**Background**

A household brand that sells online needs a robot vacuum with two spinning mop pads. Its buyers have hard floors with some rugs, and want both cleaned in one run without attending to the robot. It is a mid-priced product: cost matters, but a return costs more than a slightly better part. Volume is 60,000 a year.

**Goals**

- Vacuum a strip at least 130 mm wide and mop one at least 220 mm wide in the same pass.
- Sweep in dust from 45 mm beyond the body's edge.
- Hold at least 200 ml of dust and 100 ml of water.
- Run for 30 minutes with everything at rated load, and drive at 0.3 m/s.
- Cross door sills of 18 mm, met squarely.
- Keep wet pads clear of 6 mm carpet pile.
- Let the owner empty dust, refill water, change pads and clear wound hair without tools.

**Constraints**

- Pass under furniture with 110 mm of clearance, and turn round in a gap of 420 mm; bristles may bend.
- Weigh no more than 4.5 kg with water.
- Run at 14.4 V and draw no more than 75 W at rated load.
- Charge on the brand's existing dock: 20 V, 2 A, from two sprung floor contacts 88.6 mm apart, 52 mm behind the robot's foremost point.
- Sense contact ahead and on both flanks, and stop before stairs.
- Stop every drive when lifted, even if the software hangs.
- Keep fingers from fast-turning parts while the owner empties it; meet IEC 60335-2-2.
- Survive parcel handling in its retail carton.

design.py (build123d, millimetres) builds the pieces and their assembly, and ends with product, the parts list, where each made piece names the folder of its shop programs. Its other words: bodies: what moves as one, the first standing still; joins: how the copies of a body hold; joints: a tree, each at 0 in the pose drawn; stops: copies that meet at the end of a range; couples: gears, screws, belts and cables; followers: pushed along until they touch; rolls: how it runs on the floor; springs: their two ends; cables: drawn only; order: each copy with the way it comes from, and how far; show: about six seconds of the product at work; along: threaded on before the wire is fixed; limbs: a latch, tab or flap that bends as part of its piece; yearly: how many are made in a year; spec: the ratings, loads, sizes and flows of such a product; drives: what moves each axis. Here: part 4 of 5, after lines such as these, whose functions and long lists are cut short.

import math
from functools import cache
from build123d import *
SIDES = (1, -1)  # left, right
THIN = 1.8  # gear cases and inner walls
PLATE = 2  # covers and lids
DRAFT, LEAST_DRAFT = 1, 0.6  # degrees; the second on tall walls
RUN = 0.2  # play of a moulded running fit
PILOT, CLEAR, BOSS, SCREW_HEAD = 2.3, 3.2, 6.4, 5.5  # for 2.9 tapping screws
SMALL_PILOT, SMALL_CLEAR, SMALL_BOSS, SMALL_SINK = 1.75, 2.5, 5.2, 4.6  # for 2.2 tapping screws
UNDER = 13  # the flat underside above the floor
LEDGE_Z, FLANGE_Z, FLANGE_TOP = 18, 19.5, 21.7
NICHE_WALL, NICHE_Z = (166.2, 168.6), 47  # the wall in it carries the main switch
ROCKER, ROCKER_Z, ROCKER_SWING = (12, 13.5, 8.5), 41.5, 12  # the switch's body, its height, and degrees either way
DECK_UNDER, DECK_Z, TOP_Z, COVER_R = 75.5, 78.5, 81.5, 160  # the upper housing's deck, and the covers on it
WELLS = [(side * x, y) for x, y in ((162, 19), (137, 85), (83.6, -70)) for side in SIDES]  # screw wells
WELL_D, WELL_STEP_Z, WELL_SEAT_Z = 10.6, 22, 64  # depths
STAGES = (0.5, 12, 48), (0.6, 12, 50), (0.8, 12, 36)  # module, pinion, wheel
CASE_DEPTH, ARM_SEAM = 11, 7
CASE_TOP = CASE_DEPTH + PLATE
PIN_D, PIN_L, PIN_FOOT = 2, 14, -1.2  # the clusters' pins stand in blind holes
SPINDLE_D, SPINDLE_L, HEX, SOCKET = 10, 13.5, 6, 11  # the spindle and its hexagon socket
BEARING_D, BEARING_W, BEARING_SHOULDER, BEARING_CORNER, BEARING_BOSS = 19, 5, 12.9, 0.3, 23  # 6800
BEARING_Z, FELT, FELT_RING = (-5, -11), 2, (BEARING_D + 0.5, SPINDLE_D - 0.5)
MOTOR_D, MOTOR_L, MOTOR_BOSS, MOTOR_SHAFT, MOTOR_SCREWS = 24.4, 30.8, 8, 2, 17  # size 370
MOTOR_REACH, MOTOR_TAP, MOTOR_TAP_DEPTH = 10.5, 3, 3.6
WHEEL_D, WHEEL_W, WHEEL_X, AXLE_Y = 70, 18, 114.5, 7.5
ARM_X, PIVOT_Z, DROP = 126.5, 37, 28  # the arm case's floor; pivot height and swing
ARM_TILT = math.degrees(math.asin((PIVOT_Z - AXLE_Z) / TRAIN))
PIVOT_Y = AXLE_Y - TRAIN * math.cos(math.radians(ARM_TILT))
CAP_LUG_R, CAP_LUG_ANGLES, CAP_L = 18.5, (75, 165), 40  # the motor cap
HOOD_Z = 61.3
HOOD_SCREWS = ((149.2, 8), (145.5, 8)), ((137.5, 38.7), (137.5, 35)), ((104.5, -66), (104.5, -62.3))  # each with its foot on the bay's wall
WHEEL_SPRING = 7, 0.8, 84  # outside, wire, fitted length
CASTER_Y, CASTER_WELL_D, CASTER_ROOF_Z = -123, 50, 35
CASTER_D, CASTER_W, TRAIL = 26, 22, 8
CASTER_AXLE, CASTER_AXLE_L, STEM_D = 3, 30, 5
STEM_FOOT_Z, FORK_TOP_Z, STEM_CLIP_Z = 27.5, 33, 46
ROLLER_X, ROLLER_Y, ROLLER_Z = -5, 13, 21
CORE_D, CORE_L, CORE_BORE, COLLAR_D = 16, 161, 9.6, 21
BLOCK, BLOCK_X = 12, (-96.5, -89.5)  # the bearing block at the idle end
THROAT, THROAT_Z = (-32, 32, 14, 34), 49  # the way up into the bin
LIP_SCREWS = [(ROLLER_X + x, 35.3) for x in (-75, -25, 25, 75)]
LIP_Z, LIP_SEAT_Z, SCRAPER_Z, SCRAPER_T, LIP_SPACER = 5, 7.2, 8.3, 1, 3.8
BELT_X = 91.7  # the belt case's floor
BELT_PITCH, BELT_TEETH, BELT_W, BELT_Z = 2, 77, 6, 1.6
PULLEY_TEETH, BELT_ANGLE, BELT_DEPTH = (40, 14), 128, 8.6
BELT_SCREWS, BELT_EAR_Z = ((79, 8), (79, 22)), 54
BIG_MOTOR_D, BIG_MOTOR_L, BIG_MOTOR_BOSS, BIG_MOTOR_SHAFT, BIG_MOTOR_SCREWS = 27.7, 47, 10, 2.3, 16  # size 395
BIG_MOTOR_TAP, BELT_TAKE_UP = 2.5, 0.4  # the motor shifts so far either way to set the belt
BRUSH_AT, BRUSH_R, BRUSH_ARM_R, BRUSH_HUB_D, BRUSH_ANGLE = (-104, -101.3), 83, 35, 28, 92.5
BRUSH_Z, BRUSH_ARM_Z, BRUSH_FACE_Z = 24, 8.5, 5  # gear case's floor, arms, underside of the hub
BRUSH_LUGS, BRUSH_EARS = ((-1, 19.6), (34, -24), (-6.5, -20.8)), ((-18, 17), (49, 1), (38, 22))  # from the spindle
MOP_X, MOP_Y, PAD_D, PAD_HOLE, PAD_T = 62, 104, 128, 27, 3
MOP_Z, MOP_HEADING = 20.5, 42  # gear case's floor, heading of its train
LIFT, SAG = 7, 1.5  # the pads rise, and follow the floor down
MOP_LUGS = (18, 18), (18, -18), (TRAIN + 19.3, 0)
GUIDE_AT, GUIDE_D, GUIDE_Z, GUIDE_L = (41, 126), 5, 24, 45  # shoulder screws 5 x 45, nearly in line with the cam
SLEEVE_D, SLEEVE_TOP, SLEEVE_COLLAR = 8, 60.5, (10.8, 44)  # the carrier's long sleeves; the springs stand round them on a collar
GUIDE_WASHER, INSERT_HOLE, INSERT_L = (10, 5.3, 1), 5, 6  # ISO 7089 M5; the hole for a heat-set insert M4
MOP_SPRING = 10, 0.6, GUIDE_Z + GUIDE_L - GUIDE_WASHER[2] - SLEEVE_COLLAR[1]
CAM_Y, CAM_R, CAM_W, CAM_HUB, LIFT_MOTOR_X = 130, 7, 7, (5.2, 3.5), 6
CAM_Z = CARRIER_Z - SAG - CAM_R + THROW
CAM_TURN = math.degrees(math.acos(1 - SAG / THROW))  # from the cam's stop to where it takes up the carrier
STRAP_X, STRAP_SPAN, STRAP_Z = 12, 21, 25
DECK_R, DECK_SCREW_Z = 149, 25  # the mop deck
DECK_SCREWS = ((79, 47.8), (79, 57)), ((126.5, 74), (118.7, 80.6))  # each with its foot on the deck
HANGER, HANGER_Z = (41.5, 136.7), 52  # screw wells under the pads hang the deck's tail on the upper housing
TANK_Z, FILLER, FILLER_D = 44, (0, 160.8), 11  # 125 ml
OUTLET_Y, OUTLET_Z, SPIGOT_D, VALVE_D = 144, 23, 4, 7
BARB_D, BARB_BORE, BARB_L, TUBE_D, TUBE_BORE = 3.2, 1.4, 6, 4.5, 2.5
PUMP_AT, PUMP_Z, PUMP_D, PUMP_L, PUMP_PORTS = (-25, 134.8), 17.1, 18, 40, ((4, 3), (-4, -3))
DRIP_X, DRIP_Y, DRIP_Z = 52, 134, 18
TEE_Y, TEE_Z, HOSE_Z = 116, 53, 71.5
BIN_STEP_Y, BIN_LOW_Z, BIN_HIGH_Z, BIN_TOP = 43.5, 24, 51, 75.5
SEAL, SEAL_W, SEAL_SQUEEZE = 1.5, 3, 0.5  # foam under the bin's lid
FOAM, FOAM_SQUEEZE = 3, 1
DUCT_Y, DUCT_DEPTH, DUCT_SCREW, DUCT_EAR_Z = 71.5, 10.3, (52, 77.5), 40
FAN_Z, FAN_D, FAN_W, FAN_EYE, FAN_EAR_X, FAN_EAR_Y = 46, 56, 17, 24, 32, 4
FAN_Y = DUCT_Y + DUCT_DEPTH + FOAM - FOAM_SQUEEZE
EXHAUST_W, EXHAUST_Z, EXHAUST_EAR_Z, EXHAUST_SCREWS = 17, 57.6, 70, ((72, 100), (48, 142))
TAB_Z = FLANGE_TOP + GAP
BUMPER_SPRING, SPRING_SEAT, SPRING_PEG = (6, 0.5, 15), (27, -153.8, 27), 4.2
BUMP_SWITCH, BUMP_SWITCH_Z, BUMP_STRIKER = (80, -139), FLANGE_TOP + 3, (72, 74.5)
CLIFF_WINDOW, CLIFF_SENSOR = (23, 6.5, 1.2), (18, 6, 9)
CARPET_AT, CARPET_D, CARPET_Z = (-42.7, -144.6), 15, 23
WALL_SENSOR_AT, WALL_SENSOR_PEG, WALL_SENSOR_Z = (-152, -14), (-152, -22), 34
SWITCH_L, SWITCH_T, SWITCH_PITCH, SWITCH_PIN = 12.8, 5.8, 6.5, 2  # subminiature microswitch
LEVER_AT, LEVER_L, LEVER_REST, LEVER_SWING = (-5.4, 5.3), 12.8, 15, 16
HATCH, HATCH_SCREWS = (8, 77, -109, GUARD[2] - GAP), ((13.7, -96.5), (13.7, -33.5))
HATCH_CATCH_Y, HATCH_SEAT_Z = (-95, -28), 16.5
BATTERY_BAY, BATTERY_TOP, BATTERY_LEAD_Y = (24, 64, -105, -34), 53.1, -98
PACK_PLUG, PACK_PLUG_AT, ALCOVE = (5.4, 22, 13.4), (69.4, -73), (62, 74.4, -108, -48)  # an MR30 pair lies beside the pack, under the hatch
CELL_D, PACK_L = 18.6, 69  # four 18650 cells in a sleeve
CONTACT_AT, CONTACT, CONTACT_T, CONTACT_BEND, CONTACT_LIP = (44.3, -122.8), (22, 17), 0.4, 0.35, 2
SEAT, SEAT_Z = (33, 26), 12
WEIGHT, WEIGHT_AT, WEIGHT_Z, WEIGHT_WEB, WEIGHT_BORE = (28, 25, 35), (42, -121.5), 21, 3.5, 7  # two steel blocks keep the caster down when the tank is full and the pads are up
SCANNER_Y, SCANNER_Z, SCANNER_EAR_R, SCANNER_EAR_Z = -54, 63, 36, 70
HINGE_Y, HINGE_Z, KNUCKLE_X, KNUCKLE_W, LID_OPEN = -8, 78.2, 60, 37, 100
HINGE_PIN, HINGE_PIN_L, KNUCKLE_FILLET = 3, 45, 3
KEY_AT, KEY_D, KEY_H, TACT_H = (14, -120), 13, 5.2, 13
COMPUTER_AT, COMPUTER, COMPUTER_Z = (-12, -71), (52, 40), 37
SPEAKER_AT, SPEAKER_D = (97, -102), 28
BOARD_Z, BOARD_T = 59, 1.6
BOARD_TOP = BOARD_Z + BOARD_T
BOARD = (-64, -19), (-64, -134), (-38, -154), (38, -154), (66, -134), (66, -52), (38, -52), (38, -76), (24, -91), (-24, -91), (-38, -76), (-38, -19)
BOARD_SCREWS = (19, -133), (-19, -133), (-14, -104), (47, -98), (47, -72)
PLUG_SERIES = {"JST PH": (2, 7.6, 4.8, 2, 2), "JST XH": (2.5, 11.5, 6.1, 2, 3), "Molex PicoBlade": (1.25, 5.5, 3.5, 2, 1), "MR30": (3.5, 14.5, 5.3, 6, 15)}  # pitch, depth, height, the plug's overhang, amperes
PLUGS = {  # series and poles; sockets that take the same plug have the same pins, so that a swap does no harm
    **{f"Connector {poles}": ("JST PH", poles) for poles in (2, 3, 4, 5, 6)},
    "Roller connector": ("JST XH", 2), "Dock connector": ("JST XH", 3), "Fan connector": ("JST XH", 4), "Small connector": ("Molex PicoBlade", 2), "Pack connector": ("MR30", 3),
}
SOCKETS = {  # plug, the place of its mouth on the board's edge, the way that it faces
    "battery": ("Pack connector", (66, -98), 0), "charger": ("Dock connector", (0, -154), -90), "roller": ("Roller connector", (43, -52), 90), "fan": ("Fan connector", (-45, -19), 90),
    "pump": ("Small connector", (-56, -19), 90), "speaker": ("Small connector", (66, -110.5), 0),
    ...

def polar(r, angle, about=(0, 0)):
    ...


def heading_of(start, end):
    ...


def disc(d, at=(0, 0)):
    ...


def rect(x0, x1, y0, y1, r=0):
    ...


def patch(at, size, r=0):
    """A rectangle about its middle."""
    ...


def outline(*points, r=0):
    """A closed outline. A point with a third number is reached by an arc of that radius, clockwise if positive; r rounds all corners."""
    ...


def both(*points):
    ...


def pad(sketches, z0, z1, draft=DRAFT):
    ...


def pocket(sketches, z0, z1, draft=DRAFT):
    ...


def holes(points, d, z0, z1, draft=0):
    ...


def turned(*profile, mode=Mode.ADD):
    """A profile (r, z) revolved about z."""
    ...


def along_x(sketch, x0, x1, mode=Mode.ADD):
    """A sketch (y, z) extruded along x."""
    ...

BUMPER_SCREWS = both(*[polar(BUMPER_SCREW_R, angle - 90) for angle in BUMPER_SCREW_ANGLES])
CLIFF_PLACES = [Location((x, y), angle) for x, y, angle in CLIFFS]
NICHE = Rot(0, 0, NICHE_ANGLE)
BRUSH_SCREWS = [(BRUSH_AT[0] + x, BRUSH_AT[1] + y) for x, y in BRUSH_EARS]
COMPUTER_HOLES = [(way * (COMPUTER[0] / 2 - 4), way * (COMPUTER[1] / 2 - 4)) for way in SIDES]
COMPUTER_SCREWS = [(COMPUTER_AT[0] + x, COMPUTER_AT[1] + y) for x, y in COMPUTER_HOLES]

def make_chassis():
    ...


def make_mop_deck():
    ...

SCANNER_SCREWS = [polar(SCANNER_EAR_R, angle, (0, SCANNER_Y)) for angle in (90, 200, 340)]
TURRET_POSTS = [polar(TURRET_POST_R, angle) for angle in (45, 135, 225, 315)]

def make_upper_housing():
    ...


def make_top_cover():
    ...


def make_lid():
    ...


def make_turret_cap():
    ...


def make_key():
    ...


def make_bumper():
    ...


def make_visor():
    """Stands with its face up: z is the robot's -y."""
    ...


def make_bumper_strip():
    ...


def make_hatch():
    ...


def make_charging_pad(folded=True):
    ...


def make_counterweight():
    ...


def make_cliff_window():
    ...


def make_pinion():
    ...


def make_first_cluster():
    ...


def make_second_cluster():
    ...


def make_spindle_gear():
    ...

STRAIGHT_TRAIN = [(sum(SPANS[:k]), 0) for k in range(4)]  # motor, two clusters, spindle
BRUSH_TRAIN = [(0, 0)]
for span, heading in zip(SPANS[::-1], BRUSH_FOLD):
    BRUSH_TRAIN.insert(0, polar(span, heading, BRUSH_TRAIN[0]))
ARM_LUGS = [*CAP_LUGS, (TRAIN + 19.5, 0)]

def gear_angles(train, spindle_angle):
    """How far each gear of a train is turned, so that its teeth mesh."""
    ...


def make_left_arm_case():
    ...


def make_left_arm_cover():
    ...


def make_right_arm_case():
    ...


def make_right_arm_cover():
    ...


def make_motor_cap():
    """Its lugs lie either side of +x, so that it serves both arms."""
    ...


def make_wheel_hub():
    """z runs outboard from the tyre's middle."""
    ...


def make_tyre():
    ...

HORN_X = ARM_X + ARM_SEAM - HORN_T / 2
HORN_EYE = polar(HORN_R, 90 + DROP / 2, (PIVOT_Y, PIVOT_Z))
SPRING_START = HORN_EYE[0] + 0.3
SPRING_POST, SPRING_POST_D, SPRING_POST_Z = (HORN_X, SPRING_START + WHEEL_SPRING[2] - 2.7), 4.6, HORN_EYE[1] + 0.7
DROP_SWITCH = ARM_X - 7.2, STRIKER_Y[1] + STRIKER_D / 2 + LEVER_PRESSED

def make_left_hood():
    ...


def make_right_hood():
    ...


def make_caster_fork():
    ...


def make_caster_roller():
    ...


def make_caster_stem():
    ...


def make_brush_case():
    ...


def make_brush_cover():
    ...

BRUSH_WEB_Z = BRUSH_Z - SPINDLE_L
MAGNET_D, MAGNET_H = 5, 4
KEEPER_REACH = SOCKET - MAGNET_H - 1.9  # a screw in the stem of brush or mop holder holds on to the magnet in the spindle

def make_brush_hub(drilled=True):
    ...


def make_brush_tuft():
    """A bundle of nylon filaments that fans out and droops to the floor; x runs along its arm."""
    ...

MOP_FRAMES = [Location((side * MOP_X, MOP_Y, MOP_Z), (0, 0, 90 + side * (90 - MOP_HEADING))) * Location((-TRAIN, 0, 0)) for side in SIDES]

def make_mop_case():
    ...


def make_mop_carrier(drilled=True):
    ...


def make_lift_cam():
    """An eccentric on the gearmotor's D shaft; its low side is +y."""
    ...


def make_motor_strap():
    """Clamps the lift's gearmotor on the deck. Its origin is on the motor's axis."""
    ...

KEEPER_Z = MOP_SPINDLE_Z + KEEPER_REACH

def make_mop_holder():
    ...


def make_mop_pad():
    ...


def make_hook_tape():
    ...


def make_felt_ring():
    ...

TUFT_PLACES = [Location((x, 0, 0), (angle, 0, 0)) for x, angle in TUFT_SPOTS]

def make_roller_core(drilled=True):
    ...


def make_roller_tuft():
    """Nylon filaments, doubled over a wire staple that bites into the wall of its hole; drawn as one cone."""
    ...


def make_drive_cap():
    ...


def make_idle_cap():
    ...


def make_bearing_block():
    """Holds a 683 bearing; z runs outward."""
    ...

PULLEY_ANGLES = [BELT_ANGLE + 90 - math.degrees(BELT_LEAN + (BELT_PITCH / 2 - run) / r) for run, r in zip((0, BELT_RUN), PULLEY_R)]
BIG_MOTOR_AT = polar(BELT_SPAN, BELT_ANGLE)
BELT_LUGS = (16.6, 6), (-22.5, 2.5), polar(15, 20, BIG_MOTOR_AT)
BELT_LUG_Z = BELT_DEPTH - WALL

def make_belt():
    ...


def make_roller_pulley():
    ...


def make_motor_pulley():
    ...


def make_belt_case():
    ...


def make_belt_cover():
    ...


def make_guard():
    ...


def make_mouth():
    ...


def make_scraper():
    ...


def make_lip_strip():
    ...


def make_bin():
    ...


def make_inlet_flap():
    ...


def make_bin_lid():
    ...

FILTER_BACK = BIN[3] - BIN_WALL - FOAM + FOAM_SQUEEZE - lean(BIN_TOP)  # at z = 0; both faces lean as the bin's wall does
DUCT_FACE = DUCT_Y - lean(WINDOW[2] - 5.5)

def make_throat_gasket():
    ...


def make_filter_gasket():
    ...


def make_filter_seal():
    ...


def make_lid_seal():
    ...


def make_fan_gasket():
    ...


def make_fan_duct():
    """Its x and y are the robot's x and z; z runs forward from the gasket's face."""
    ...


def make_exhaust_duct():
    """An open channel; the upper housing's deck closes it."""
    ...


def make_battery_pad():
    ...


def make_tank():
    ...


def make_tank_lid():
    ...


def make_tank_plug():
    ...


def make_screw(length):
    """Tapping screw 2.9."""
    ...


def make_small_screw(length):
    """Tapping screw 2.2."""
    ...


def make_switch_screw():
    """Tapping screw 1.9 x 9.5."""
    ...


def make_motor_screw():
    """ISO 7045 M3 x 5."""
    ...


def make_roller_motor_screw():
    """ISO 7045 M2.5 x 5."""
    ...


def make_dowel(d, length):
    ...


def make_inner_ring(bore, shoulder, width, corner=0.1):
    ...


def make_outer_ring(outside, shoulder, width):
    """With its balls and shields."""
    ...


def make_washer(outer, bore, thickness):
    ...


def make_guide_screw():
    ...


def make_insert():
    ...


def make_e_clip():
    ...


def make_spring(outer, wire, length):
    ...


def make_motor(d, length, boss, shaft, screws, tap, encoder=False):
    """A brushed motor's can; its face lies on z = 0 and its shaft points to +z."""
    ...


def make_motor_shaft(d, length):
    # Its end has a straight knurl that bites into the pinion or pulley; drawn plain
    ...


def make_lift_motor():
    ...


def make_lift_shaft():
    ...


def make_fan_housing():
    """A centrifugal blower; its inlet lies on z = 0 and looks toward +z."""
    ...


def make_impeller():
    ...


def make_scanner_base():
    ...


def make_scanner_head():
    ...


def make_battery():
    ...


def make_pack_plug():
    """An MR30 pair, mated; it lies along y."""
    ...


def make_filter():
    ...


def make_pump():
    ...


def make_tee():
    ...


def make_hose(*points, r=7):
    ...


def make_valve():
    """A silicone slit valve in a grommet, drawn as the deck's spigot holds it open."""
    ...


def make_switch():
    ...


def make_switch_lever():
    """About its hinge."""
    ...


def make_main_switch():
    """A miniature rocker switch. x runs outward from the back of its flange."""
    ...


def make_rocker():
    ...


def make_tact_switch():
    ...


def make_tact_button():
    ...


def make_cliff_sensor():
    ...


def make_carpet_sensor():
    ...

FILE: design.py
def make_wall_sensor():
    peg = 0, WALL_SENSOR_PEG[1] - WALL_SENSOR_AT[1]
    with BuildPart() as sensor:
        pad(rect(-11, -4, -18, 1, 1), 0, 8, 0)
        pad(rect(-7, 3.5, peg[1] - 3, 3.5, 2) - disc(CLEAR) - disc(SMALL_CLEAR, peg), 0, PLATE, 0)
        for y in (-13, -5):  # emitter and receiver
            along_x(disc(4, (y, 4)), -12, -9.5, Mode.SUBTRACT)
    return sensor.part


def make_speaker():
    r = SPEAKER_D / 2
    with BuildPart() as speaker:
        turned((0, -1), (5, -2), (r - 2.5, -0.6), (r - 2, 0), (r, 0), (r, -1.1), (r - 2.3, -1.1), (11.2, -3.1), (6.75, -3.1), (6.75, -5), (0, -5))
    return speaker.part


def make_computer():
    with BuildPart() as computer:
        pad(patch((0, 0), COMPUTER, 2) - [disc(CLEAR, at) for at in COMPUTER_HOLES], 0, BOARD_T, 0)
        pad([patch((0, 0), (28, 34)), patch((-17.5, 11), (5, 10))], BOARD_T, 6, 0)  # heat sink and socket
        pad([patch((0, y), (28, 1.2)) for y in range(-16, 17, 4)], 6, 13, 0)
    return computer.part


def make_connector(series, poles):
    """A side-entry socket with its keyed plug in it. The mouth lies at x = 0 and faces +x."""
    pitch, depth, high, overhang, amperes = PLUG_SERIES[series]
    half = (poles + 1) * pitch / 2
    with BuildPart() as connector:
        pad(rect(-depth, 0, -half, half), 0, high, 0)
        pocket(rect(-3, 0, 0.7 * pitch - half, half - 0.7 * pitch), high - 0.6, high, 0)  # keyway
        pad(rect(0, overhang, 0.5 - half, half - 0.5), 0.6, high - 0.6, 0)
    return connector.part


def make_board():
    x, y = SOCKETS["battery"][1]
    with BuildPart() as board:
        pad(outline(*BOARD, r=1.5), 0, BOARD_T, 0)
        holes(BOARD_SCREWS, SMALL_CLEAR, 0, BOARD_T)
        holes([(x - 13.25, y + k * PLUG_SERIES["MR30"][0]) for k in (-1, 0, 1)], 1.9, 0, BOARD_T)  # the pins of the pack's MR30 socket
    return board.part


# Where the pieces stand. Each table gives a piece's copies by the unit that they belong to.
X, Y, Z = Vector(1, 0, 0), Vector(0, 1, 0), Vector(0, 0, 1)
HANDS = dict(zip(("left", "right"), SIDES))
FLIP, LEANING = Rot(180, 0, 0), Rot(90 - LEAST_DRAFT, 0, 0)


def frame(origin, z_dir, x_dir):
    return Location(Plane(origin, x_dir=x_dir, z_dir=z_dir))


def spots(points, z, base=Location(), turn=Location()):
    return [base * Pos(x, y, z) * turn for x, y in points]


def sockets(plug):
    return [CONNECTORS[unit] for unit in SOCKETS if SOCKETS[unit][0] == plug]


def every(table):
    return [place for places in table.values() for place in places]


# The five gearboxes: frame, train, angle of the spindle
GEARBOXES = {f"{hand} wheel": (frame((side * ARM_X, PIVOT_Y, PIVOT_Z), side * X, (0, *polar(1, -ARM_TILT))), STRAIGHT_TRAIN, 0) for hand, side in HANDS.items()}
GEARBOXES |= {f"{hand} mop": (place, STRAIGHT_TRAIN, 0) for hand, place in zip(HANDS, MOP_FRAMES)}
GEARBOXES["side brush"] = Pos(*BRUSH_AT, BRUSH_Z), BRUSH_TRAIN, BRUSH_ANGLE
CASES = {unit: box[0] for unit, box in GEARBOXES.items()}
AXES = {unit: [base * Location(at, angle) for at, angle in zip(train, gear_angles(train, last))] for unit, (base, train, last) in GEARBOXES.items()}
WHEELS, MOPS = ["left wheel", "right wheel"], ["left mop", "right mop"]
MOTORS = {unit: base * Location(train[0], heading_of(train[0], train[2]) + 90) * (Pos(0, 0, -PLATE) if unit in WHEELS else Pos(0, 0, CASE_TOP) * FLIP) for unit, (base, train, last) in GEARBOXES.items()}
ARM_CAPS = {unit: CASES[unit] * Rot(0, 0, side * sum(CAP_LUG_ANGLES) / 2) for unit, side in zip(WHEELS, SIDES)}
HUBS = {unit: AXES[unit][3] * Pos(0, 0, WHEEL_X - ARM_X) for unit in WHEELS}
DISCS = {unit: AXES[unit][3] * Pos(0, 0, -MOP_Z) for unit in MOPS}
BRUSH = Location(BRUSH_AT, BRUSH_ANGLE)
BRUSH_TUFTS = [BRUSH * Rot(0, 0, 120 * k) * Pos(BRUSH_ARM_R, 0, BRUSH_ARM_Z) for k in range(3)]

BELT_CASE = frame((BELT_X, ROLLER_Y, ROLLER_Z), X, Y)
MOTORS["roller"] = BELT_CASE * Location((*BIG_MOTOR_AT, -PLATE), (0, 0, BELT_ANGLE + 90))
ROLLER_TURN = math.remainder(PULLEY_ANGLES[0], 360 / PULLEY_TEETH[0])
ROLLER = Location((ROLLER_X, ROLLER_Y, ROLLER_Z), (ROLLER_TURN, 0, 0))
DRIVE_CAP, IDLE_CAP = [ROLLER * frame((side * CORE_L / 2, 0, 0), side * X, Y) for side in SIDES]
IDLE_BLOCK = frame((BLOCK_X[1], ROLLER_Y, ROLLER_Z), -X, Y)
LIFT_MOTOR = frame((LIFT_MOTOR_X, CAM_Y, CAM_Z), -X, -Y)
LIFT_SHAFT = LIFT_MOTOR * Rot(0, 0, -CAM_TURN)
FAN = frame((0, FAN_Y, FAN_Z), -Y, X)
CASTER = Pos(0, CASTER_Y)
CASTER_HUB = frame((0, CASTER_Y - TRAIL, CASTER_D / 2), X, Y)
SCANNER = Pos(0, SCANNER_Y, SCANNER_Z)
GUIDES = both(GUIDE_AT)
MAIN_SWITCH = NICHE * Pos(NICHE_WALL[1] - 0.15, 0, ROCKER_Z)
BATTERY = Pos(sum(BATTERY_BAY[:2]) / 2, sum(BATTERY_BAY[2:]) / 2, UNDER + PLATE + CELL_D - 0.05)

SWITCHES = {
    "left bump": frame((*BUMP_SWITCH, BUMP_SWITCH_Z), Z, -X),
    "right bump": frame((-BUMP_SWITCH[0], BUMP_SWITCH[1], BUMP_SWITCH_Z + SWITCH_T), -Z, X),
    "left drop": frame((*DROP_SWITCH, HOOD_Z + SWITCH_T), -Z, X),
    "right drop": frame((-DROP_SWITCH[0], DROP_SWITCH[1], HOOD_Z), Z, -X),
}
LEVERS = {unit: place * Location(LEVER_AT, LEVER_REST) for unit, place in SWITCHES.items()}
SWITCH_SCREWS = [place for (x, y), z in ((BUMP_SWITCH, BUMP_SWITCH_Z), (DROP_SWITCH, HOOD_Z)) for place in spots(both((x - SWITCH_PITCH / 2, y)), z + SWITCH_T)]
CONNECTORS = {unit: Location((*at, BOARD_TOP), (0, 0, angle)) for unit, (plug, at, angle) in SOCKETS.items()}

BEARINGS = {unit: [AXES[unit][3] * Pos(0, 0, z) for z in BEARING_Z] for unit in GEARBOXES} | {"roller": [BELT_CASE * Pos(0, 0, BEARING_Z[0])]}
FELT_RINGS = {unit: [AXES[unit][3] * Pos(0, 0, BEARING_Z[1] - FELT)] for unit in GEARBOXES} | {"roller": [BELT_CASE * Pos(0, 0, BEARING_Z[0] - 1 - FELT)]}
GEAR_PINS = {unit: spots(train[1:3], PIN_FOOT, base) for unit, (base, train, last) in GEARBOXES.items()}
MOTOR_FIXINGS = {unit: spots(both((MOTOR_SCREWS / 2, 0)), PLATE, MOTORS[unit]) for unit in GEARBOXES}
ARM_SCREWS = {unit: spots([(x, side * y) for x, y in ARM_LUGS], ARM_SEAM + PLATE, CASES[unit]) for unit, side in zip(WHEELS, SIDES)}
SPRING_POSTS = both(SPRING_POST)

WASHERS = {"springs": spots(SPRING_POSTS, SPRING_POST_Z), "board": spots(BOARD_SCREWS, BOARD_TOP)}  # ISO 7089 M2.5
SCREWS = {  # 2.9 x 9.5
    "housing": spots(WELLS, WELL_SEAT_Z, turn=FLIP),
    "deck": spots(both(*[at for at, foot in DECK_SCREWS]), DECK_SCREW_Z + PLATE),
    **{unit: spots([(side * x, y) for (x, y), foot in HOOD_SCREWS], PIVOT_Z + PLATE) for unit, side in zip(WHEELS, SIDES)},
    "side brush": spots(BRUSH_SCREWS, BRUSH_Z + CASE_TOP),
    "duct": spots(both(DUCT_SCREW), DUCT_EAR_Z + PLATE),
    "roller": spots(BELT_SCREWS, BELT_EAR_Z + PLATE),
    "wall": spots([WALL_SENSOR_AT], WALL_SENSOR_Z + PLATE),
    "computer": spots(COMPUTER_SCREWS, COMPUTER_Z + BOARD_T),
    "weights": spots(both(WEIGHT_AT), WEIGHT_Z + WEIGHT_WEB),
}
HUB_SCREWS = {unit: [AXES[unit][3] * Pos(0, 0, -SPINDLE_L - PLATE) * FLIP] for unit in WHEELS}  # 2.9 x 19
SHORT_SMALL_SCREWS = {  # 2.2 x 6.5
    "hatch": spots(HATCH_SCREWS, HATCH_SEAT_Z - 1.5, turn=FLIP),
    "lip": spots(LIP_SCREWS, LIP_SEAT_Z, turn=FLIP),
    **{unit: ARM_SCREWS[unit][2:] for unit in WHEELS},
    **{unit: [place * Pos(0, 0, 0.5) for place in places] for unit, places in WASHERS.items()},
    **{unit: [DISCS[unit] * Pos(0, 0, KEEPER_Z)] for unit in MOPS},
    "side brush": [BRUSH * Pos(0, 0, BRUSH_WEB_Z + KEEPER_REACH)],
    "roller": spots(BELT_LUGS, BELT_LUG_Z + PLATE, BELT_CASE),
    "lift": spots([(STRAP_X, CAM_Y + way * STRAP_SPAN / 2) for way in SIDES], STRAP_Z + THIN),
    "fan": spots(both((FAN_EAR_X, 0)), -FAN_EAR_Y - PLATE, FAN, FLIP),
    "scanner": spots(SCANNER_SCREWS, SCANNER_EAR_Z - PLATE, turn=FLIP),
    "exhaust": spots(EXHAUST_SCREWS, EXHAUST_EAR_Z - PLATE, turn=FLIP),
}
SMALL_SCREWS = {  # 2.2 x 9.5
    "bumper": spots(BUMPER_SCREWS, TAB_Z - PLATE, turn=FLIP),
    **{unit: spots(MOP_LUGS, CASE_TOP, CASES[unit]) for unit in MOPS},
    "side brush": spots(BRUSH_LUGS, CASE_TOP, CASES["side brush"]),
    "hangers": spots(both(HANGER), HANGER_Z, turn=FLIP),
    "turret": spots(TURRET_POSTS, DECK_UNDER, Pos(0, SCANNER_Y), FLIP),
}
CAP_SCREWS = {unit: ARM_SCREWS[unit][:2] for unit in WHEELS}  # 2.2 x 16

PUMP_IN, PUMP_OUT = [(PUMP_AT[0] + x, PUMP_AT[1] + y) for x, y in PUMP_PORTS]
PUMP_TOP = PUMP_Z + PUMP_L
SUCTION_HOSE = (0, OUTLET_Y, OUTLET_Z + 4), (0, OUTLET_Y, HOSE_Z), (*PUMP_IN, HOSE_Z), (*PUMP_IN, PUMP_TOP + 1)
FEED_HOSE = (*PUMP_OUT, PUMP_TOP + 1), (*PUMP_OUT, HOSE_Z), (0, TEE_Y, HOSE_Z), (0, TEE_Y, TEE_Z + 4)
DRIP_HOSES = [[(side * x, y, z) for x, y, z in ((4, TEE_Y, TEE_Z), (DRIP_X, TEE_Y, TEE_Z), (DRIP_X, DRIP_Y, TEE_Z), (DRIP_X, DRIP_Y, DRIP_Z + 1))] for side in SIDES]

if __name__ == "__main__":
    pinion, first_cluster, second_cluster, spindle_gear = make_pinion(), make_first_cluster(), make_second_cluster(), make_spindle_gear()
    inner_ring, outer_ring = make_inner_ring(SPINDLE_D, BEARING_SHOULDER, BEARING_W, BEARING_CORNER), make_outer_ring(BEARING_D, BEARING_SHOULDER, BEARING_W)
    wheel_motor = make_motor(MOTOR_D, MOTOR_L, MOTOR_BOSS, MOTOR_SHAFT, MOTOR_SCREWS, MOTOR_TAP, encoder=True)
    motor, wheel_shaft, shaft = make_motor(MOTOR_D, MOTOR_L, MOTOR_BOSS, MOTOR_SHAFT, MOTOR_SCREWS, MOTOR_TAP), make_motor_shaft(MOTOR_SHAFT, MOTOR_REACH), make_motor_shaft(MOTOR_SHAFT, MOTOR_REACH)
    motor_cap, hub, tyre, felt_ring, holder, mop_pad, hook_tape = make_motor_cap(), make_wheel_hub(), make_tyre(), make_felt_ring(), make_mop_holder(), make_mop_pad(), make_hook_tape()
    gear_pin, lid_pin, motor_screw, guide_screw, insert, magnet = make_dowel(PIN_D, PIN_L), make_dowel(HINGE_PIN, HINGE_PIN_L), make_motor_screw(), make_guide_screw(), make_insert(), make_dowel(MAGNET_D, MAGNET_H)
    wheel_spring, mop_spring, bumper_spring, washer = make_spring(*WHEEL_SPRING), make_spring(*MOP_SPRING), make_spring(*BUMPER_SPRING), make_washer(6, 2.7, 0.5)
    tuft, bristles, contact, window, cliff_sensor = make_brush_tuft(), make_roller_tuft(), make_charging_pad(), make_cliff_window(), make_cliff_sensor()
    switch, lever, key, tact_switch, tact_button = make_switch(), make_switch_lever(), make_key(), make_tact_switch(), make_tact_button()
    switch_screw, roller_motor_screw = make_switch_screw(), make_roller_motor_screw()
    weight, guide_washer, plugs = make_counterweight(), make_washer(*GUIDE_WASHER), {name: make_connector(*kind) for name, kind in PLUGS.items()}
    assembly = Compound(children=[
        Location() * make_chassis(),  # Chassis-1
        Location() * make_mop_deck(),  # Mop deck-1
        Location() * make_upper_housing(),  # Upper housing-1
        Location() * make_top_cover(),  # Top cover-1
        Location() * make_lid(),  # Lid-1
        *[frame((side * KNUCKLE_X - HINGE_PIN_L / 2, HINGE_Y, HINGE_Z), X, Y) * lid_pin for side in SIDES],  # Lid pin
        Pos(0, SCANNER_Y, DECK_Z) * make_turret_cap(),  # Turret cap-1
        Location() * make_hatch(),  # Battery hatch-1
        *[place * weight for place in spots(both(WEIGHT_AT), WEIGHT_Z)],  # Counterweight

        Location() * make_bumper(),  # Bumper-1
        Location() * make_bumper_strip(),  # Bumper strip-1
        Rot(90, 0, 0) * make_visor(),  # Visor-1
        *[frame(at, -Y, X) * bumper_spring for at in both(SPRING_SEAT)],  # Bumper spring

        CASES["left wheel"] * make_left_arm_case(),  # Left arm case-1
        CASES["left wheel"] * make_left_arm_cover(),  # Left arm cover-1
        CASES["right wheel"] * make_right_arm_case(),  # Right arm case-1
        CASES["right wheel"] * make_right_arm_cover(),  # Right arm cover-1
        *[ARM_CAPS[unit] * motor_cap for unit in WHEELS],  # Motor cap
        *[MOTORS[unit] * wheel_motor for unit in WHEELS],  # Wheel motor
        *[MOTORS[unit] * wheel_shaft for unit in WHEELS],  # Wheel motor shaft
        *[HUBS[unit] * hub for unit in WHEELS],  # Wheel hub
        *[HUBS[unit] * tyre for unit in WHEELS],  # Tyre
        Location() * make_left_hood(),  # Left hood-1
        Location() * make_right_hood(),  # Right hood-1
        *[frame((side * HORN_X, SPRING_START, HORN_EYE[1]), Y, X) * wheel_spring for side in SIDES],  # Wheel spring

        *[axes[0] * pinion for axes in AXES.values()],  # Pinion
        *[axes[1] * first_cluster for axes in AXES.values()],  # First cluster
        *[axes[2] * second_cluster for axes in AXES.values()],  # Second cluster
        *[axes[3] * spindle_gear for axes in AXES.values()],  # Spindle gear
        *[place * gear_pin for place in every(GEAR_PINS)],  # Gear pin
        *[place * inner_ring for place in every(BEARINGS)],  # Bearing inner ring
        *[place * outer_ring for place in every(BEARINGS)],  # Bearing outer ring
        *[place * felt_ring for place in every(FELT_RINGS)],  # Felt ring
        *[MOTORS[unit] * motor for unit in (*MOPS, "side brush")],  # Motor
        *[MOTORS[unit] * shaft for unit in (*MOPS, "side brush")],  # Motor shaft

        CASTER * make_caster_fork(),  # Caster fork-1
        CASTER_HUB * make_caster_roller(),  # Caster roller-1
        CASTER_HUB * Pos(0, 0, -CASTER_AXLE_L / 2) * make_dowel(CASTER_AXLE, CASTER_AXLE_L),  # Caster axle-1
        CASTER * Pos(0, 0, STEM_FOOT_Z) * make_caster_stem(),  # Caster stem-1
        CASTER * Pos(0, 0, FORK_TOP_Z) * make_washer(10, 5.3, 1),  # Caster washer-1
        CASTER * Pos(0, 0, STEM_CLIP_Z + RUN) * make_e_clip(),  # Caster clip-1

        CASES["side brush"] * make_brush_case(),  # Brush case-1
        CASES["side brush"] * make_brush_cover(),  # Brush cover-1
        BRUSH * make_brush_hub(),  # Brush hub-1
        *[place * tuft for place in BRUSH_TUFTS],  # Brush tuft

        BELT_CASE * make_belt_case(),  # Belt case-1
        BELT_CASE * make_belt_cover(),  # Belt cover-1
        MOTORS["roller"] * make_motor(BIG_MOTOR_D, BIG_MOTOR_L, BIG_MOTOR_BOSS, BIG_MOTOR_SHAFT, BIG_MOTOR_SCREWS, BIG_MOTOR_TAP),  # Roller motor-1
        MOTORS["roller"] * make_motor_shaft(BIG_MOTOR_SHAFT, MOTOR_REACH),  # Roller motor shaft-1
        BELT_CASE * Location(BIG_MOTOR_AT, PULLEY_ANGLES[1]) * make_motor_pulley(),  # Motor pulley-1
        BELT_CASE * Rot(0, 0, ROLLER_TURN) * make_roller_pulley(),  # Roller pulley-1
        BELT_CASE * Location((0, 0, BELT_Z), (0, 0, BELT_ANGLE)) * make_belt(),  # Belt-1
        ROLLER * make_roller_core(),  # Roller core-1
        *[ROLLER * place * bristles for place in TUFT_PLACES],  # Roller tuft
        DRIVE_CAP * make_drive_cap(),  # Drive cap-1
        IDLE_CAP * make_idle_cap(),  # Idle cap-1
        IDLE_CAP * Pos(0, 0, -5) * make_dowel(3, 14),  # Roller pin-1
        IDLE_BLOCK * make_inner_ring(3, 4.3, 3),  # Small inner ring-1
        IDLE_BLOCK * make_outer_ring(7, 4.3, 3),  # Small outer ring-1
        IDLE_BLOCK * make_bearing_block(),  # Bearing block-1
        Location() * make_guard(),  # Guard-1
        Location() * make_mouth(),  # Mouth-1
        Location() * make_scraper(),  # Scraper-1
        Location() * make_lip_strip(),  # Lip strip-1

        Location() * make_mop_carrier(),  # Mop carrier-1
        *[CASES[unit] * make_mop_case() for unit in MOPS],  # Mop case
        *[DISCS[unit] * holder for unit in MOPS],  # Mop holder
        *[AXES[unit][3] * Pos(0, 0, SOCKET - MAGNET_H - SPINDLE_L) * magnet for unit in (*MOPS, "side brush")],  # Magnet
        *[DISCS[unit] * Pos(0, 0, PAD_T) * hook_tape for unit in MOPS],  # Hook tape
        *[DISCS[unit] * mop_pad for unit in MOPS],  # Mop pad
        *[place * insert for place in spots(GUIDES, GUIDE_Z)],  # Guide insert
        *[place * guide_screw for place in spots(GUIDES, GUIDE_Z)],  # Guide screw
        *[place * mop_spring for place in spots(GUIDES, SLEEVE_COLLAR[1])],  # Mop spring
        *[place * guide_washer for place in spots(GUIDES, SLEEVE_COLLAR[1] + MOP_SPRING[2])],  # Guide washer
        LIFT_MOTOR * make_lift_motor(),  # Lift motor-1
        LIFT_SHAFT * make_lift_shaft(),  # Lift shaft-1
        LIFT_SHAFT * Pos(0, 0, LIFT_MOTOR_X - CAM_W / 2) * make_lift_cam(),  # Lift cam-1
        Pos(STRAP_X, CAM_Y, CAM_Z) * make_motor_strap(),  # Motor strap-1

        Location() * make_tank(),  # Tank-1
        Location() * make_tank_lid(),  # Tank lid-1
        Pos(*FILLER, TANK_Z + PLATE) * make_tank_plug(),  # Tank plug-1
        frame((0, DECK_R + 0.8, OUTLET_Z), Y, X) * make_valve(),  # Tank valve-1
        Pos(*PUMP_AT, PUMP_Z) * make_pump(),  # Pump-1
        frame((0, TEE_Y, TEE_Z), X, Y) * Rot(0, 0, 180) * make_tee(),  # Tee-1
        Location() * make_hose(*SUCTION_HOSE),  # Suction hose-1
        Location() * make_hose(*FEED_HOSE),  # Feed hose-1
        Location() * make_hose(*DRIP_HOSES[0]),  # Left drip hose-1
        Location() * make_hose(*DRIP_HOSES[1]),  # Right drip hose-1

        Location() * make_bin(),  # Bin-1
        Location() * make_inlet_flap(),  # Inlet flap-1
        Location() * make_bin_lid(),  # Bin lid-1
        Pos(0, 0, BIN_TOP - SEAL) * make_lid_seal(),  # Lid seal-1
        Location() * make_filter(),  # Filter-1
        Pos(0, FILTER_BACK) * LEANING * Pos(0, 0, -FOAM) * make_filter_seal(),  # Filter seal-1
        Pos(0, 0, THROAT_Z) * make_throat_gasket(),  # Throat gasket-1
        Pos(0, DUCT_FACE) * LEANING * make_filter_gasket(),  # Filter gasket-1
        frame((0, DUCT_Y, 0), -Y, X) * make_fan_duct(),  # Fan duct-1
        FAN * Pos(0, 0, -FOAM_SQUEEZE) * make_fan_gasket(),  # Fan gasket-1
        FAN * make_fan_housing(),  # Fan-1
        FAN * make_impeller(),  # Impeller-1
        Location() * make_exhaust_duct(),  # Exhaust duct-1

        Pos(0, 0, BOARD_Z) * make_board(),  # Main board-1
        *[place * plugs["Connector 2"] for place in sockets("Connector 2")],  # Connector 2
        *[place * plugs["Connector 3"] for place in sockets("Connector 3")],  # Connector 3
        *[place * plugs["Connector 4"] for place in sockets("Connector 4")],  # Connector 4
        *[place * plugs["Connector 5"] for place in sockets("Connector 5")],  # Connector 5
        *[place * plugs["Connector 6"] for place in sockets("Connector 6")],  # Connector 6
        *[place * plugs["Roller connector"] for place in sockets("Roller connector")],  # Roller connector
        *[place * plugs["Dock connector"] for place in sockets("Dock connector")],  # Dock connector
        *[place * plugs["Fan connector"] for place in sockets("Fan connector")],  # Fan connector
        *[place * plugs["Small connector"] for place in sockets("Small connector")],  # Small connector
        *[place * plugs["Pack connector"] for place in sockets("Pack connector")],  # Pack connector
        *[place * tact_switch for place in spots(both(KEY_AT), BOARD_TOP)],  # Key switch
        *[place * tact_button for place in spots(both(KEY_AT), BOARD_TOP)],  # Key plunger
        *[place * key for place in spots(both(KEY_AT), BOARD_TOP)],  # Key
        Pos(*COMPUTER_AT, COMPUTER_Z) * make_computer(),  # Navigation computer-1
        BATTERY * make_battery(),  # Battery-1
        BATTERY * Pos(0, 0, CELL_D - 0.05) * make_battery_pad(),  # Battery pad-1
        Pos(*PACK_PLUG_AT, UNDER + PLATE) * make_pack_plug(),  # Battery plug-1
        *[place * contact for place in spots(both(CONTACT_AT), SEAT_Z)],  # Charging pad
        *[place * Pos(0, 0, LEDGE_Z) * window for place in CLIFF_PLACES],  # Cliff window
        *[place * Pos(0, 0, LEDGE_Z + CLIFF_WINDOW[2]) * cliff_sensor for place in CLIFF_PLACES],  # Cliff sensor
        Pos(*CARPET_AT, CARPET_Z) * make_carpet_sensor(),  # Carpet sensor-1
        Pos(*WALL_SENSOR_AT, WALL_SENSOR_Z) * make_wall_sensor(),  # Wall sensor-1
        *[place * switch for place in SWITCHES.values()],  # Switch
        *[place * lever for place in LEVERS.values()],  # Switch lever
        MAIN_SWITCH * make_main_switch(),  # Main switch-1
        MAIN_SWITCH * Rot(0, 0, ROCKER_SWING) * make_rocker(),  # Rocker-1
        SCANNER * make_scanner_base(),  # Scanner base-1
        SCANNER * make_scanner_head(),  # Scanner head-1
        Pos(*SPEAKER_AT, DECK_UNDER) * make_speaker(),  # Speaker-1

        *[place * motor_screw for place in every(MOTOR_FIXINGS)],  # Motor screw
        *[place * roller_motor_screw for place in spots(both((BIG_MOTOR_SCREWS / 2, 0)), PLATE, MOTORS["roller"])],  # Roller motor screw
        *[place * switch_screw for place in SWITCH_SCREWS],  # Switch screw
        *[place * washer for place in every(WASHERS)],  # Washer
        *[place * make_screw(9.5) for place in every(SCREWS)],  # Screw
        *[place * make_screw(19) for place in every(HUB_SCREWS)],  # Hub screw
        *[place * make_small_screw(6.5) for place in every(SHORT_SMALL_SCREWS)],  # Short small screw
        *[place * make_small_screw(9.5) for place in every(SMALL_SCREWS)],  # Small screw
        *[place * make_small_screw(16) for place in every(CAP_SCREWS)],  # Cap screw
    ])


# The product
def copies(piece, count):
    return [f"{piece}-{k}" for k in range(1, count + 1)]


def of(piece, *units):
    """The copies of a piece that belong to some units."""
    table = {"Gear pin": GEAR_PINS, "Bearing inner ring": BEARINGS, "Bearing outer ring": BEARINGS, "Felt ring": FELT_RINGS, "Motor screw": MOTOR_FIXINGS, "Washer": WASHERS,
             "Screw": SCREWS, "Hub screw": HUB_SCREWS, "Short small screw": SHORT_SMALL_SCREWS, "Small screw": SMALL_SCREWS, "Cap screw": CAP_SCREWS}[piece]
    return [f"{piece}-{k}" for k, unit in enumerate((unit for unit, places in table.items() for place in places), 1) if unit in units]


def xyz(vector):
    return [round(value, 4) + 0 for value in Vector(vector)]


def hinge(name, on, place, **more):
    """A joint about the z axis of a place; the body that it moves has its name."""
    return {"name": name, "type": "hinge", "on": on, "moves": name, "at": xyz(place.position), "axis": xyz(place.z_axis.direction), **more}


def put(pieces, way=Z, travel=40):
    return {"put": [pieces] if isinstance(pieces, str) else pieces, "from": xyz(way), "travel": travel}


def group(name, first, *steps):
    return {"group": name, "steps": [{"put": [first] if isinstance(first, str) else first}, *steps]}


def made(material, finish, **more):
    return {"material": material, "finish": finish, **more}


def bought(name, material, finish, grams, **more):
    return {"bought": name, "material": material, "finish": finish, "grams": grams, **more}


def tapped(pitch_circle, d=MOTOR_TAP, pitch=0.5):
    return [{"male": False, "d": d, "pitch": pitch, "from": [x, 0, 0], "to": [x, 0, -MOTOR_TAP_DEPTH]} for x in (pitch_circle / 2, -pitch_circle / 2)]


GREY, LIGHT_GREY, BLACK, WHITE, SMOKED = "#373838 plastic", "#8c8e8e plastic", "#1c1c1c plastic", "#e8e6df plastic", "#24262a plastic"
WHEEL_MOTOR, MOTOR = "brushed DC motor 370, 14.4 V 5 W 6000 rpm, with knurled shaft and Hall encoder", "brushed DC motor 370, 14.4 V 5 W 9000 rpm, with knurled shaft"
ROLLER_MOTOR, LIFT_GEARMOTOR = "brushed DC motor 395, 14.4 V 12 W 4000 rpm, with knurled shaft", "N20 gear motor 298:1, 12 V 0.5 W, with Hall encoder"
BLOWER, LIDAR = "suction blower with brushless motor and driver, 14.4 V 28 W 36000 rpm 5 kPa", "laser distance scanner 5 V 2 W with motor and encoder"
MICROSWITCH, TACT = "subminiature changeover microswitch with lever, 13 x 6, 3 A", "tact switch 6 x 6 x 13, 50 mA"
ROCKER_SWITCH = "miniature rocker switch 15 x 10.5, on-off, 3 A"
HOSE = bought("silicone tube 2.5 x 4.5", "silicone", "#dcdcd6 rubber", 1, tube=TUBE_D)
PIECES = {
    **dict.fromkeys(("Chassis", "Mop deck", "Upper housing", "Battery hatch", "Bumper", "Bumper strip", "Guard", "Mouth", "Lip strip", "Mop holder"), made("PC-ABS", GREY)),
    **dict.fromkeys(("Top cover", "Lid", "Turret cap"), made("PC", BLACK)),
    **dict.fromkeys(("Fan duct", "Exhaust duct", "Bin lid"), made("PC-ABS", BLACK)),
    **dict.fromkeys(("Drive cap", "Idle cap"), made("PC-ABS", LIGHT_GREY)),
    **dict.fromkeys(("Left hood", "Right hood", "Left arm case", "Left arm cover", "Right arm case", "Right arm cover", "Motor cap", "Brush case", "Brush cover", "Belt case", "Belt cover", "Mop case", "Mop carrier", "Motor strap", "Wheel hub", "Spindle gear"), made("PA6-GF30", BLACK)),
    **dict.fromkeys(("Pinion", "Motor pulley", "Roller pulley", "Lift cam"), made("acetal (POM)", WHITE)),
    **dict.fromkeys(("Caster fork", "Bearing block"), made("acetal (POM)", BLACK)),
    **dict.fromkeys(("Caster roller", "Brush hub"), made("PA6", GREY)),
    **dict.fromkeys(("Tank", "Tank lid", "Visor", "Cliff window"), made("PC", SMOKED)),
    **dict.fromkeys(("Tyre", "Scraper"), made("TPE", "#242424 rubber")),
    **dict.fromkeys(("Throat gasket", "Filter gasket", "Fan gasket", "Filter seal", "Lid seal", "Battery pad"), made("foam", "black rubber")),
    **dict.fromkeys(("Wheel spring", "Mop spring", "Bumper spring"), made("stainless steel 304", "stainless steel")),
    "First cluster": made("PA6", WHITE),
    "Second cluster": made("sintered bronze", "brass"),  # filled with oil: it is its own bearing on the steel pin
    "Key": made("ABS", GREY),
    "Roller core": made("ABS", LIGHT_GREY),
    "Bin": made("PC", "clear"),
    "Inlet flap": made("rubber", "black rubber"),
    "Counterweight": made("mild steel S235", "zinc steel"),
    "Tank plug": made("silicone", "black rubber"),
    "Mop pad": made("fabric", "#9a9a9a fabric"),
    "Hook tape": made("fabric", "black fabric"),
    "Felt ring": made("felt", "grey felt"),
    "Caster stem": made("cold-heading steel C10C", "zinc steel"),
    "Charging pad": made("brass C260", "nickel", set=True),
    "Main board": made("FR4", "green plastic"),

    "Wheel motor": bought(WHEEL_MOTOR, "steel", "zinc steel", 56, threads=tapped(MOTOR_SCREWS)), "Wheel motor shaft": bought(WHEEL_MOTOR, "steel", "steel", 0.4),
    "Motor": bought(MOTOR, "steel", "zinc steel", 51, threads=tapped(MOTOR_SCREWS)), "Motor shaft": bought(MOTOR, "steel", "steel", 0.4),
    "Roller motor": bought(ROLLER_MOTOR, "steel", "zinc steel", 102, threads=tapped(BIG_MOTOR_SCREWS, BIG_MOTOR_TAP, 0.45)), "Roller motor shaft": bought(ROLLER_MOTOR, "steel", "steel", 0.5),
    "Lift motor": bought(LIFT_GEARMOTOR, "steel", "brass", 12), "Lift shaft": bought(LIFT_GEARMOTOR, "steel", "steel", 0.7),
    "Fan": bought(BLOWER, "PBT-GF30", BLACK, 130), "Impeller": bought(BLOWER, "PBT-GF30", BLACK, 15),
    "Scanner base": bought(LIDAR, "ABS", BLACK, 120), "Scanner head": bought(LIDAR, "ABS", BLACK, 65),
    "Switch": bought(MICROSWITCH, "PBT-GF30", BLACK, 0.6), "Switch lever": bought(MICROSWITCH, "stainless steel 304", "stainless steel", 0.1),
    "Main switch": bought(ROCKER_SWITCH, "PA6", BLACK, 1.5), "Rocker": bought(ROCKER_SWITCH, "PA6", BLACK, 0.4),
    "Key switch": bought(TACT, "PA6", BLACK, 0.3), "Key plunger": bought(TACT, "PA6", BLACK, 0.1),
    "Battery": bought("lithium-ion pack of four 18650 cells, 14.4 V 3.2 Ah, 10 A and 15 A peak, with protection board, fuse and thermistor", "PVC", "#2a62b8 plastic", 210),
    "Battery plug": bought("MR30 plug and socket, 3 poles, 15 A", "PA6", "#d8b020 plastic", 3),

    "Pump": bought("peristaltic water pump 5 V 1 W, 15 ml a minute", "PP", WHITE, 24),
    "Navigation computer": bought("Linux computer module with Wi-Fi and heat sink, 5 V 3 W", "aluminium", "black paint", 32),
    "Speaker": bought("speaker 28 mm, 8 ohm 1 W", "steel", BLACK, 6),
    "Cliff sensor": bought("infrared reflective distance sensor 3.3 V", "ABS", BLACK, 2),
    "Carpet sensor": bought("ultrasonic carpet sensor 16 mm, 3.3 V", "aluminium", BLACK, 4),
    "Wall sensor": bought("infrared wall distance sensor 3.3 V", "ABS", BLACK, 3),
    **{name: bought(f"{series} socket and plug, {poles} poles, side entry, {PLUG_SERIES[series][4]} A a pole", "PA6", WHITE, round(0.04 * poles * PLUG_SERIES[series][0] ** 2, 1)) for name, (series, poles) in PLUGS.items()},
    "Filter": bought("pleated HEPA filter cassette 84 x 46 x 10 with a washable mesh pre-filter", "ABS", WHITE, 15),
    "Belt": bought("timing belt GT2, 154 long, 6 wide", "rubber", "black rubber", 1.5),
    "Roller tuft": bought("nylon bristle tuft 17 long, staple-set", "PA6", BLACK, 0.04, flexible=True),
    "Brush tuft": bought("nylon bristle tuft 54 long", "PA6", "#4a4a4a plastic", 0.4, flexible=True),
    "Tank valve": bought("silicone slit valve in a 7 mm grommet", "silicone", "#dcdcd6 rubber", 0.2),
    "Tee": bought("hose tee for 2.5 mm tube", "PP", WHITE, 0.4),
    **dict.fromkeys(("Suction hose", "Feed hose", "Left drip hose", "Right drip hose"), HOSE),
    "Guide screw": bought("shoulder screw 5 x 45, M4", "steel", "zinc steel", 9, threads=[{"male": True, "d": 4, "pitch": 0.7, "from": [0, 0, 0], "to": [0, 0, -8]}]),
    **{piece: {"bought": name} for piece, name in {
        "Bearing inner ring": "BEARING 6800", "Bearing outer ring": "BEARING 6800", "Small inner ring": "BEARING 683", "Small outer ring": "BEARING 683",
        "Gear pin": "ISO2338 2x14", "Lid pin": "ISO2338 3x45", "Caster axle": "ISO2338 3x30", "Roller pin": "ISO2338 3x14", "Caster washer": "NYLON M5", "Caster clip": "DIN6799 4",
        "Washer": "ISO7089 M2.5", "Guide washer": "ISO7089 M5", "Magnet": "MAGNET 5x4", "Guide insert": "INSERT M4x6", "Motor screw": "ISO7045 M3x5", "Roller motor screw": "ISO7045 M2.5x5", "Switch screw": "TAPPING 1.9x9.5", "Screw": "TAPPING 2.9x9.5",
        "Hub screw": "TAPPING 2.9x19", "Short small screw": "TAPPING 2.2x6.5", "Small screw": "TAPPING 2.2x9.5", "Cap screw": "TAPPING 2.2x16"}.items()},
}
PIECES["Short small screw"]["finish"] = "nickel"
# Motor screws and guide screws have a locking patch on their threads
PIECES = {name: piece if "bought" in piece else {"folder": name.lower().replace(" ", "_"), **piece} for name, piece in PIECES.items()}

BODIES, JOINS, JOINTS, COUPLES, STOPS, FOLLOWERS, SPRINGS, DRIVES, MODULES = {"frame": ["Chassis-1"]}, [], [], [], [], [], [], [], {}
CONNECTOR_NAMES = [name for plug in PLUGS for name in copies(plug, len(sockets(plug)))]
BODIES["carrier"] = ["Mop carrier-1"]
JOINTS.append({"name": "mop lift", "type": "slide", "on": "frame", "moves": "carrier", "at": [*GUIDE_AT, GUIDE_Z], "axis": [0, 0, 1], "range": [-SAG, LIFT]})
JOINTS += [{**hinge(f"{hand} arm", "frame", frame((side * ARM_X, PIVOT_Y, PIVOT_Z), -X, Y)), "range": [0, DROP], "lifted": True} for hand, side in HANDS.items()]
JOINTS[-1]["after"] = {"side brush": 60}

# Gearboxes: what carries each, its case, its motor, and torque (N m) and speed (degrees a second) at the spindle. The peak is what the bridge's current limit allows.
for n, (unit, carrier, case, can, shaft_name, rated, peak, speed) in enumerate((
    ("left wheel", "left arm", "Left arm case-1", "Wheel motor-1", "Wheel motor shaft-1", 0.3, 1, 600),
    ("right wheel", "right arm", "Right arm case-1", "Wheel motor-2", "Wheel motor shaft-2", 0.3, 1, 600),
    ("left mop", "carrier", "Mop case-1", "Motor-1", "Motor shaft-1", 0.2, 0.65, 1080),
    ("right mop", "carrier", "Mop case-2", "Motor-2", "Motor shaft-2", 0.2, 0.65, 1080),
    ("side brush", "frame", "Brush case-1", "Motor-3", "Motor shaft-3", 0.2, 0.26, 900),
), 1):
    gears = [f"{piece}-{n}" for piece in ("Pinion", "First cluster", "Second cluster", "Spindle gear")]
    turning = [f"{unit} rotor", f"{unit} first cluster", f"{unit} second cluster", unit]
    inner, outer, pins, felt = [of(piece, unit) for piece in ("Bearing inner ring", "Bearing outer ring", "Gear pin", "Felt ring")]
    up = CASES[unit].z_axis.direction
    BODIES.setdefault(carrier, []).extend([case, can, *outer, *pins, *felt, *of("Motor screw", unit)])
    BODIES |= {name: [gear] for name, gear in zip(turning, gears)}
    BODIES[turning[0]].append(shaft_name)
    BODIES[unit] += inner
    JOINS += [[gears[0], shaft_name, "press"], *[[piece, case, "press"] for piece in outer + pins + felt], *[[piece, gears[3], "press"] for piece in inner]]
    JOINTS += [hinge(name, carrier, frame(axis.position, X if unit in WHEELS else Z, Y)) for name, axis in zip(turning, AXES[unit])]
    COUPLES += [{"follows": turning[k], "drive": turning[k + 1], "ratio": -large / small, "between": gears[k:k + 2]} for k, (module, small, large) in reversed(list(enumerate(STAGES)))]
    DRIVES.append({"joint": unit, "by": [can, shaft_name], "rated": rated, "peak": peak, "speed": speed})
    motor_way = -MOTORS[unit].z_axis.direction
    MODULES[unit] = {
        "bearings": [put([inner[0], outer[0]], up), put([inner[1], outer[1]], -up), put(felt, -up), put(pins, up)],
        "motor": [put([can, shaft_name], motor_way), put(of("Motor screw", unit), -motor_way), put(gears[0], -motor_way)],
        "gears": [put(gears[k], up) for k in (3, 1, 2)],
    }

ORDER = [{"put": ["Chassis-1"]}]
ORDER += [put(copies("Charging pad", 2), -Z), put(copies("Cliff window", 3), -Z), put(copies("Cliff sensor", 3)), put("Carpet sensor-1"), put("Wall sensor-1"), put(of("Screw", "wall"))]
ORDER += [put(copies("Counterweight", 2), Z, 50), put(of("Screw", "weights"))]
JOINS += [[piece, "Chassis-1", "glue"] for piece in (*copies("Cliff window", 3), *copies("Cliff sensor", 3), "Carpet sensor-1")]
JOINS += [[piece, "Chassis-1", "stake"] for piece in copies("Charging pad", 2)]  # their lips are folded over

# Caster
BODIES |= {"caster swivel": ["Caster fork-1", "Caster stem-1", "Caster axle-1", "Caster washer-1", "Caster clip-1"], "caster roller": ["Caster roller-1"]}
JOINS += [["Caster stem-1", "Caster fork-1", "press"], ["Caster axle-1", "Caster fork-1", "snap"], ["Caster clip-1", "Caster stem-1", "snap"]]
JOINTS += [hinge("caster swivel", "frame", CASTER * Pos(0, 0, FORK_TOP_Z)), hinge("caster roller", "caster swivel", CASTER_HUB)]
ORDER += [
    group("caster roller", "Caster roller-1", put("Caster axle-1", X)),
    group("caster", "Caster fork-1", put("Caster stem-1", -Z), put("@caster roller", -Z), put("Caster washer-1")), put("@caster", -Z, 50), put("Caster clip-1", -Y, 12),
]

# Wheel modules, and the switches of wheels and bumper
for n, (unit, lever_place) in enumerate(LEVERS.items(), 1):
    BODIES[f"{unit} lever"] = [f"Switch lever-{n}"]
    JOINTS.append(hinge(f"{unit} lever", "frame", lever_place, range=[-LEVER_SWING, 0]))
    striker = "Bumper-1" if "bump" in unit else f"{unit.split()[0].title()} arm case-1"
    FOLLOWERS.append({"joint": f"{unit} lever", "between": [f"Switch lever-{n}", striker], "toward": 1})
for n, (hand, side) in enumerate(HANDS.items(), 1):
    unit, arm, case, cover, hood = f"{hand} wheel", f"{hand} arm", *[f"{hand.title()} {piece}-1" for piece in ("arm case", "arm cover", "hood")]
    BODIES[arm] += [cover, f"Motor cap-{n}", *of("Cap screw", unit), *of("Short small screw", unit)]
    BODIES[unit] += [f"Wheel hub-{n}", f"Tyre-{n}", *of("Hub screw", unit)]  # the hub's hexagon takes the torque; the screw only draws it home
    JOINS.append([f"Tyre-{n}", f"Wheel hub-{n}", "overmould"])
    STOPS += [{"joint": arm, "at": end, "between": [case, hood]} for end in (0, DROP)]
    SPRINGS.append({"copy": f"Wheel spring-{n}", "from": [arm, [side * HORN_X, SPRING_START, HORN_EYE[1]]], "to": ["frame", [side * HORN_X, SPRING_START + WHEEL_SPRING[2], HORN_EYE[1]]]})
    ORDER += [
        group(unit, f"Wheel hub-{n}", {"put": [f"Tyre-{n}"], "in_place": "poured"}),  # injected round the hub
        group(arm, case, *MODULES[unit]["bearings"], *MODULES[unit]["motor"], *MODULES[unit]["gears"], put(cover, side * X), put(of("Short small screw", unit), side * X),
              put(f"Motor cap-{n}", -side * X, 50), put(of("Cap screw", unit), side * X), put(f"@{unit}", -side * X), put(of("Hub screw", unit), -side * X)),
        put(f"@{arm}", Z, 80), {"put": [hood], "path": [[0, -1.3, 4.5], [0, 0, 50]]}, put(of("Screw", unit)),
    ]
ORDER += [put([f"Switch-{n}", f"Switch lever-{n}"]) for n in range(1, len(SWITCHES) + 1)]
ORDER += [put(copies("Switch screw", len(SWITCHES))), put(copies("Wheel spring", 2)), put(of("Washer", "springs")), put(of("Short small screw", "springs"))]

# Roller drive and side brush drive
(belt_inner,), (belt_outer,), (belt_felt,) = [of(piece, "roller") for piece in ("Bearing inner ring", "Bearing outer ring", "Felt ring")]
BODIES["roller"] = ["Roller pulley-1", belt_inner, "Roller core-1", "Drive cap-1", "Idle cap-1", "Roller pin-1", "Small inner ring-1", *copies("Roller tuft", len(TUFT_PLACES))]
BODIES["roller rotor"] = ["Roller motor shaft-1", "Motor pulley-1"]
JOINS += [[*two, "press"] for two in ((belt_outer, "Belt case-1"), (belt_felt, "Belt case-1"), (belt_inner, "Roller pulley-1"), ("Motor pulley-1", "Roller motor shaft-1"),
                                      ("Small inner ring-1", "Roller pin-1"), ("Small outer ring-1", "Bearing block-1"))]
JOINS += [["Roller pin-1", "Idle cap-1", "glue"], *[[piece, "Roller core-1", "glue"] for piece in ("Drive cap-1", "Idle cap-1")]]
JOINS += [[piece, "Roller core-1", "press"] for piece in copies("Roller tuft", len(TUFT_PLACES))]
JOINTS += [hinge("roller", "frame", BELT_CASE), hinge("roller rotor", "frame", MOTORS["roller"])]
COUPLES.append({"follows": "roller rotor", "drive": "roller", "between": ["Motor pulley-1", "Roller pulley-1"], "belt": "Belt-1"})
DRIVES.append({"joint": "roller", "by": ["Roller motor-1", "Roller motor shaft-1"], "rated": 0.07, "peak": 0.17, "speed": 8400})
ORDER += [
    group("roller drive", "Belt case-1", put([belt_inner, belt_outer], X), put(belt_felt, -X), put(["Roller motor-1", "Roller motor shaft-1"], -X), put(copies("Roller motor screw", 2), X),
          put("Roller pulley-1", X), put("Belt-1", X), put("Motor pulley-1", X), put("Belt cover-1", X), put(of("Short small screw", "roller"), X)),
    put("@roller drive", Z, 70), put(of("Screw", "roller")),
    group("brush cover", "Brush cover-1", *MODULES["side brush"]["motor"]),
    group("brush drive", "Brush case-1", *MODULES["side brush"]["bearings"], *MODULES["side brush"]["gears"], put("Magnet-3", -Z), put("@brush cover"), put(of("Small screw", "side brush"))),
    put("@brush drive", Z, 70), put(of("Screw", "side brush")),
]

# Mop deck: lift, drives and water
BODIES["carrier"] += of("Small screw", *MOPS)
BODIES["lift cam"] = ["Lift shaft-1", "Lift cam-1"]
JOINTS.append(hinge("lift cam", "frame", LIFT_MOTOR * FLIP, range=[-CAM_TURN, 180 - CAM_TURN]))
STOPS.append({"joint": "lift cam", "at": -CAM_TURN, "between": ["Lift cam-1", "Mop deck-1"]})
FOLLOWERS.append({"joint": "mop lift", "between": ["Mop carrier-1", "Lift cam-1"], "toward": -1})
DRIVES.append({"joint": "lift cam", "by": ["Lift motor-1", "Lift shaft-1"], "rated": 0.09, "peak": 0.2, "speed": 300})
SPRINGS += [{"copy": f"Mop spring-{n}", "from": ["carrier", [x, y, SLEEVE_COLLAR[1]]], "to": ["frame", [x, y, SLEEVE_COLLAR[1] + MOP_SPRING[2]]]} for n, (x, y) in enumerate(GUIDES, 1)]
JOINS += [["Lift cam-1", "Lift shaft-1", "press"], ["Pump-1", "Mop deck-1", "press"]]
JOINS += [[piece, "Mop deck-1", "press"] for piece in copies("Guide insert", 2)]  # knurled, and set hot
JOINS += [[*two, "press"] for two in (("Suction hose-1", "Mop deck-1"), ("Suction hose-1", "Pump-1"), ("Feed hose-1", "Pump-1"), ("Feed hose-1", "Tee-1"),  # stretched over their nipples
                                      *[(f"{hand} drip hose-1", end) for hand in ("Left", "Right") for end in ("Tee-1", "Mop deck-1")])]
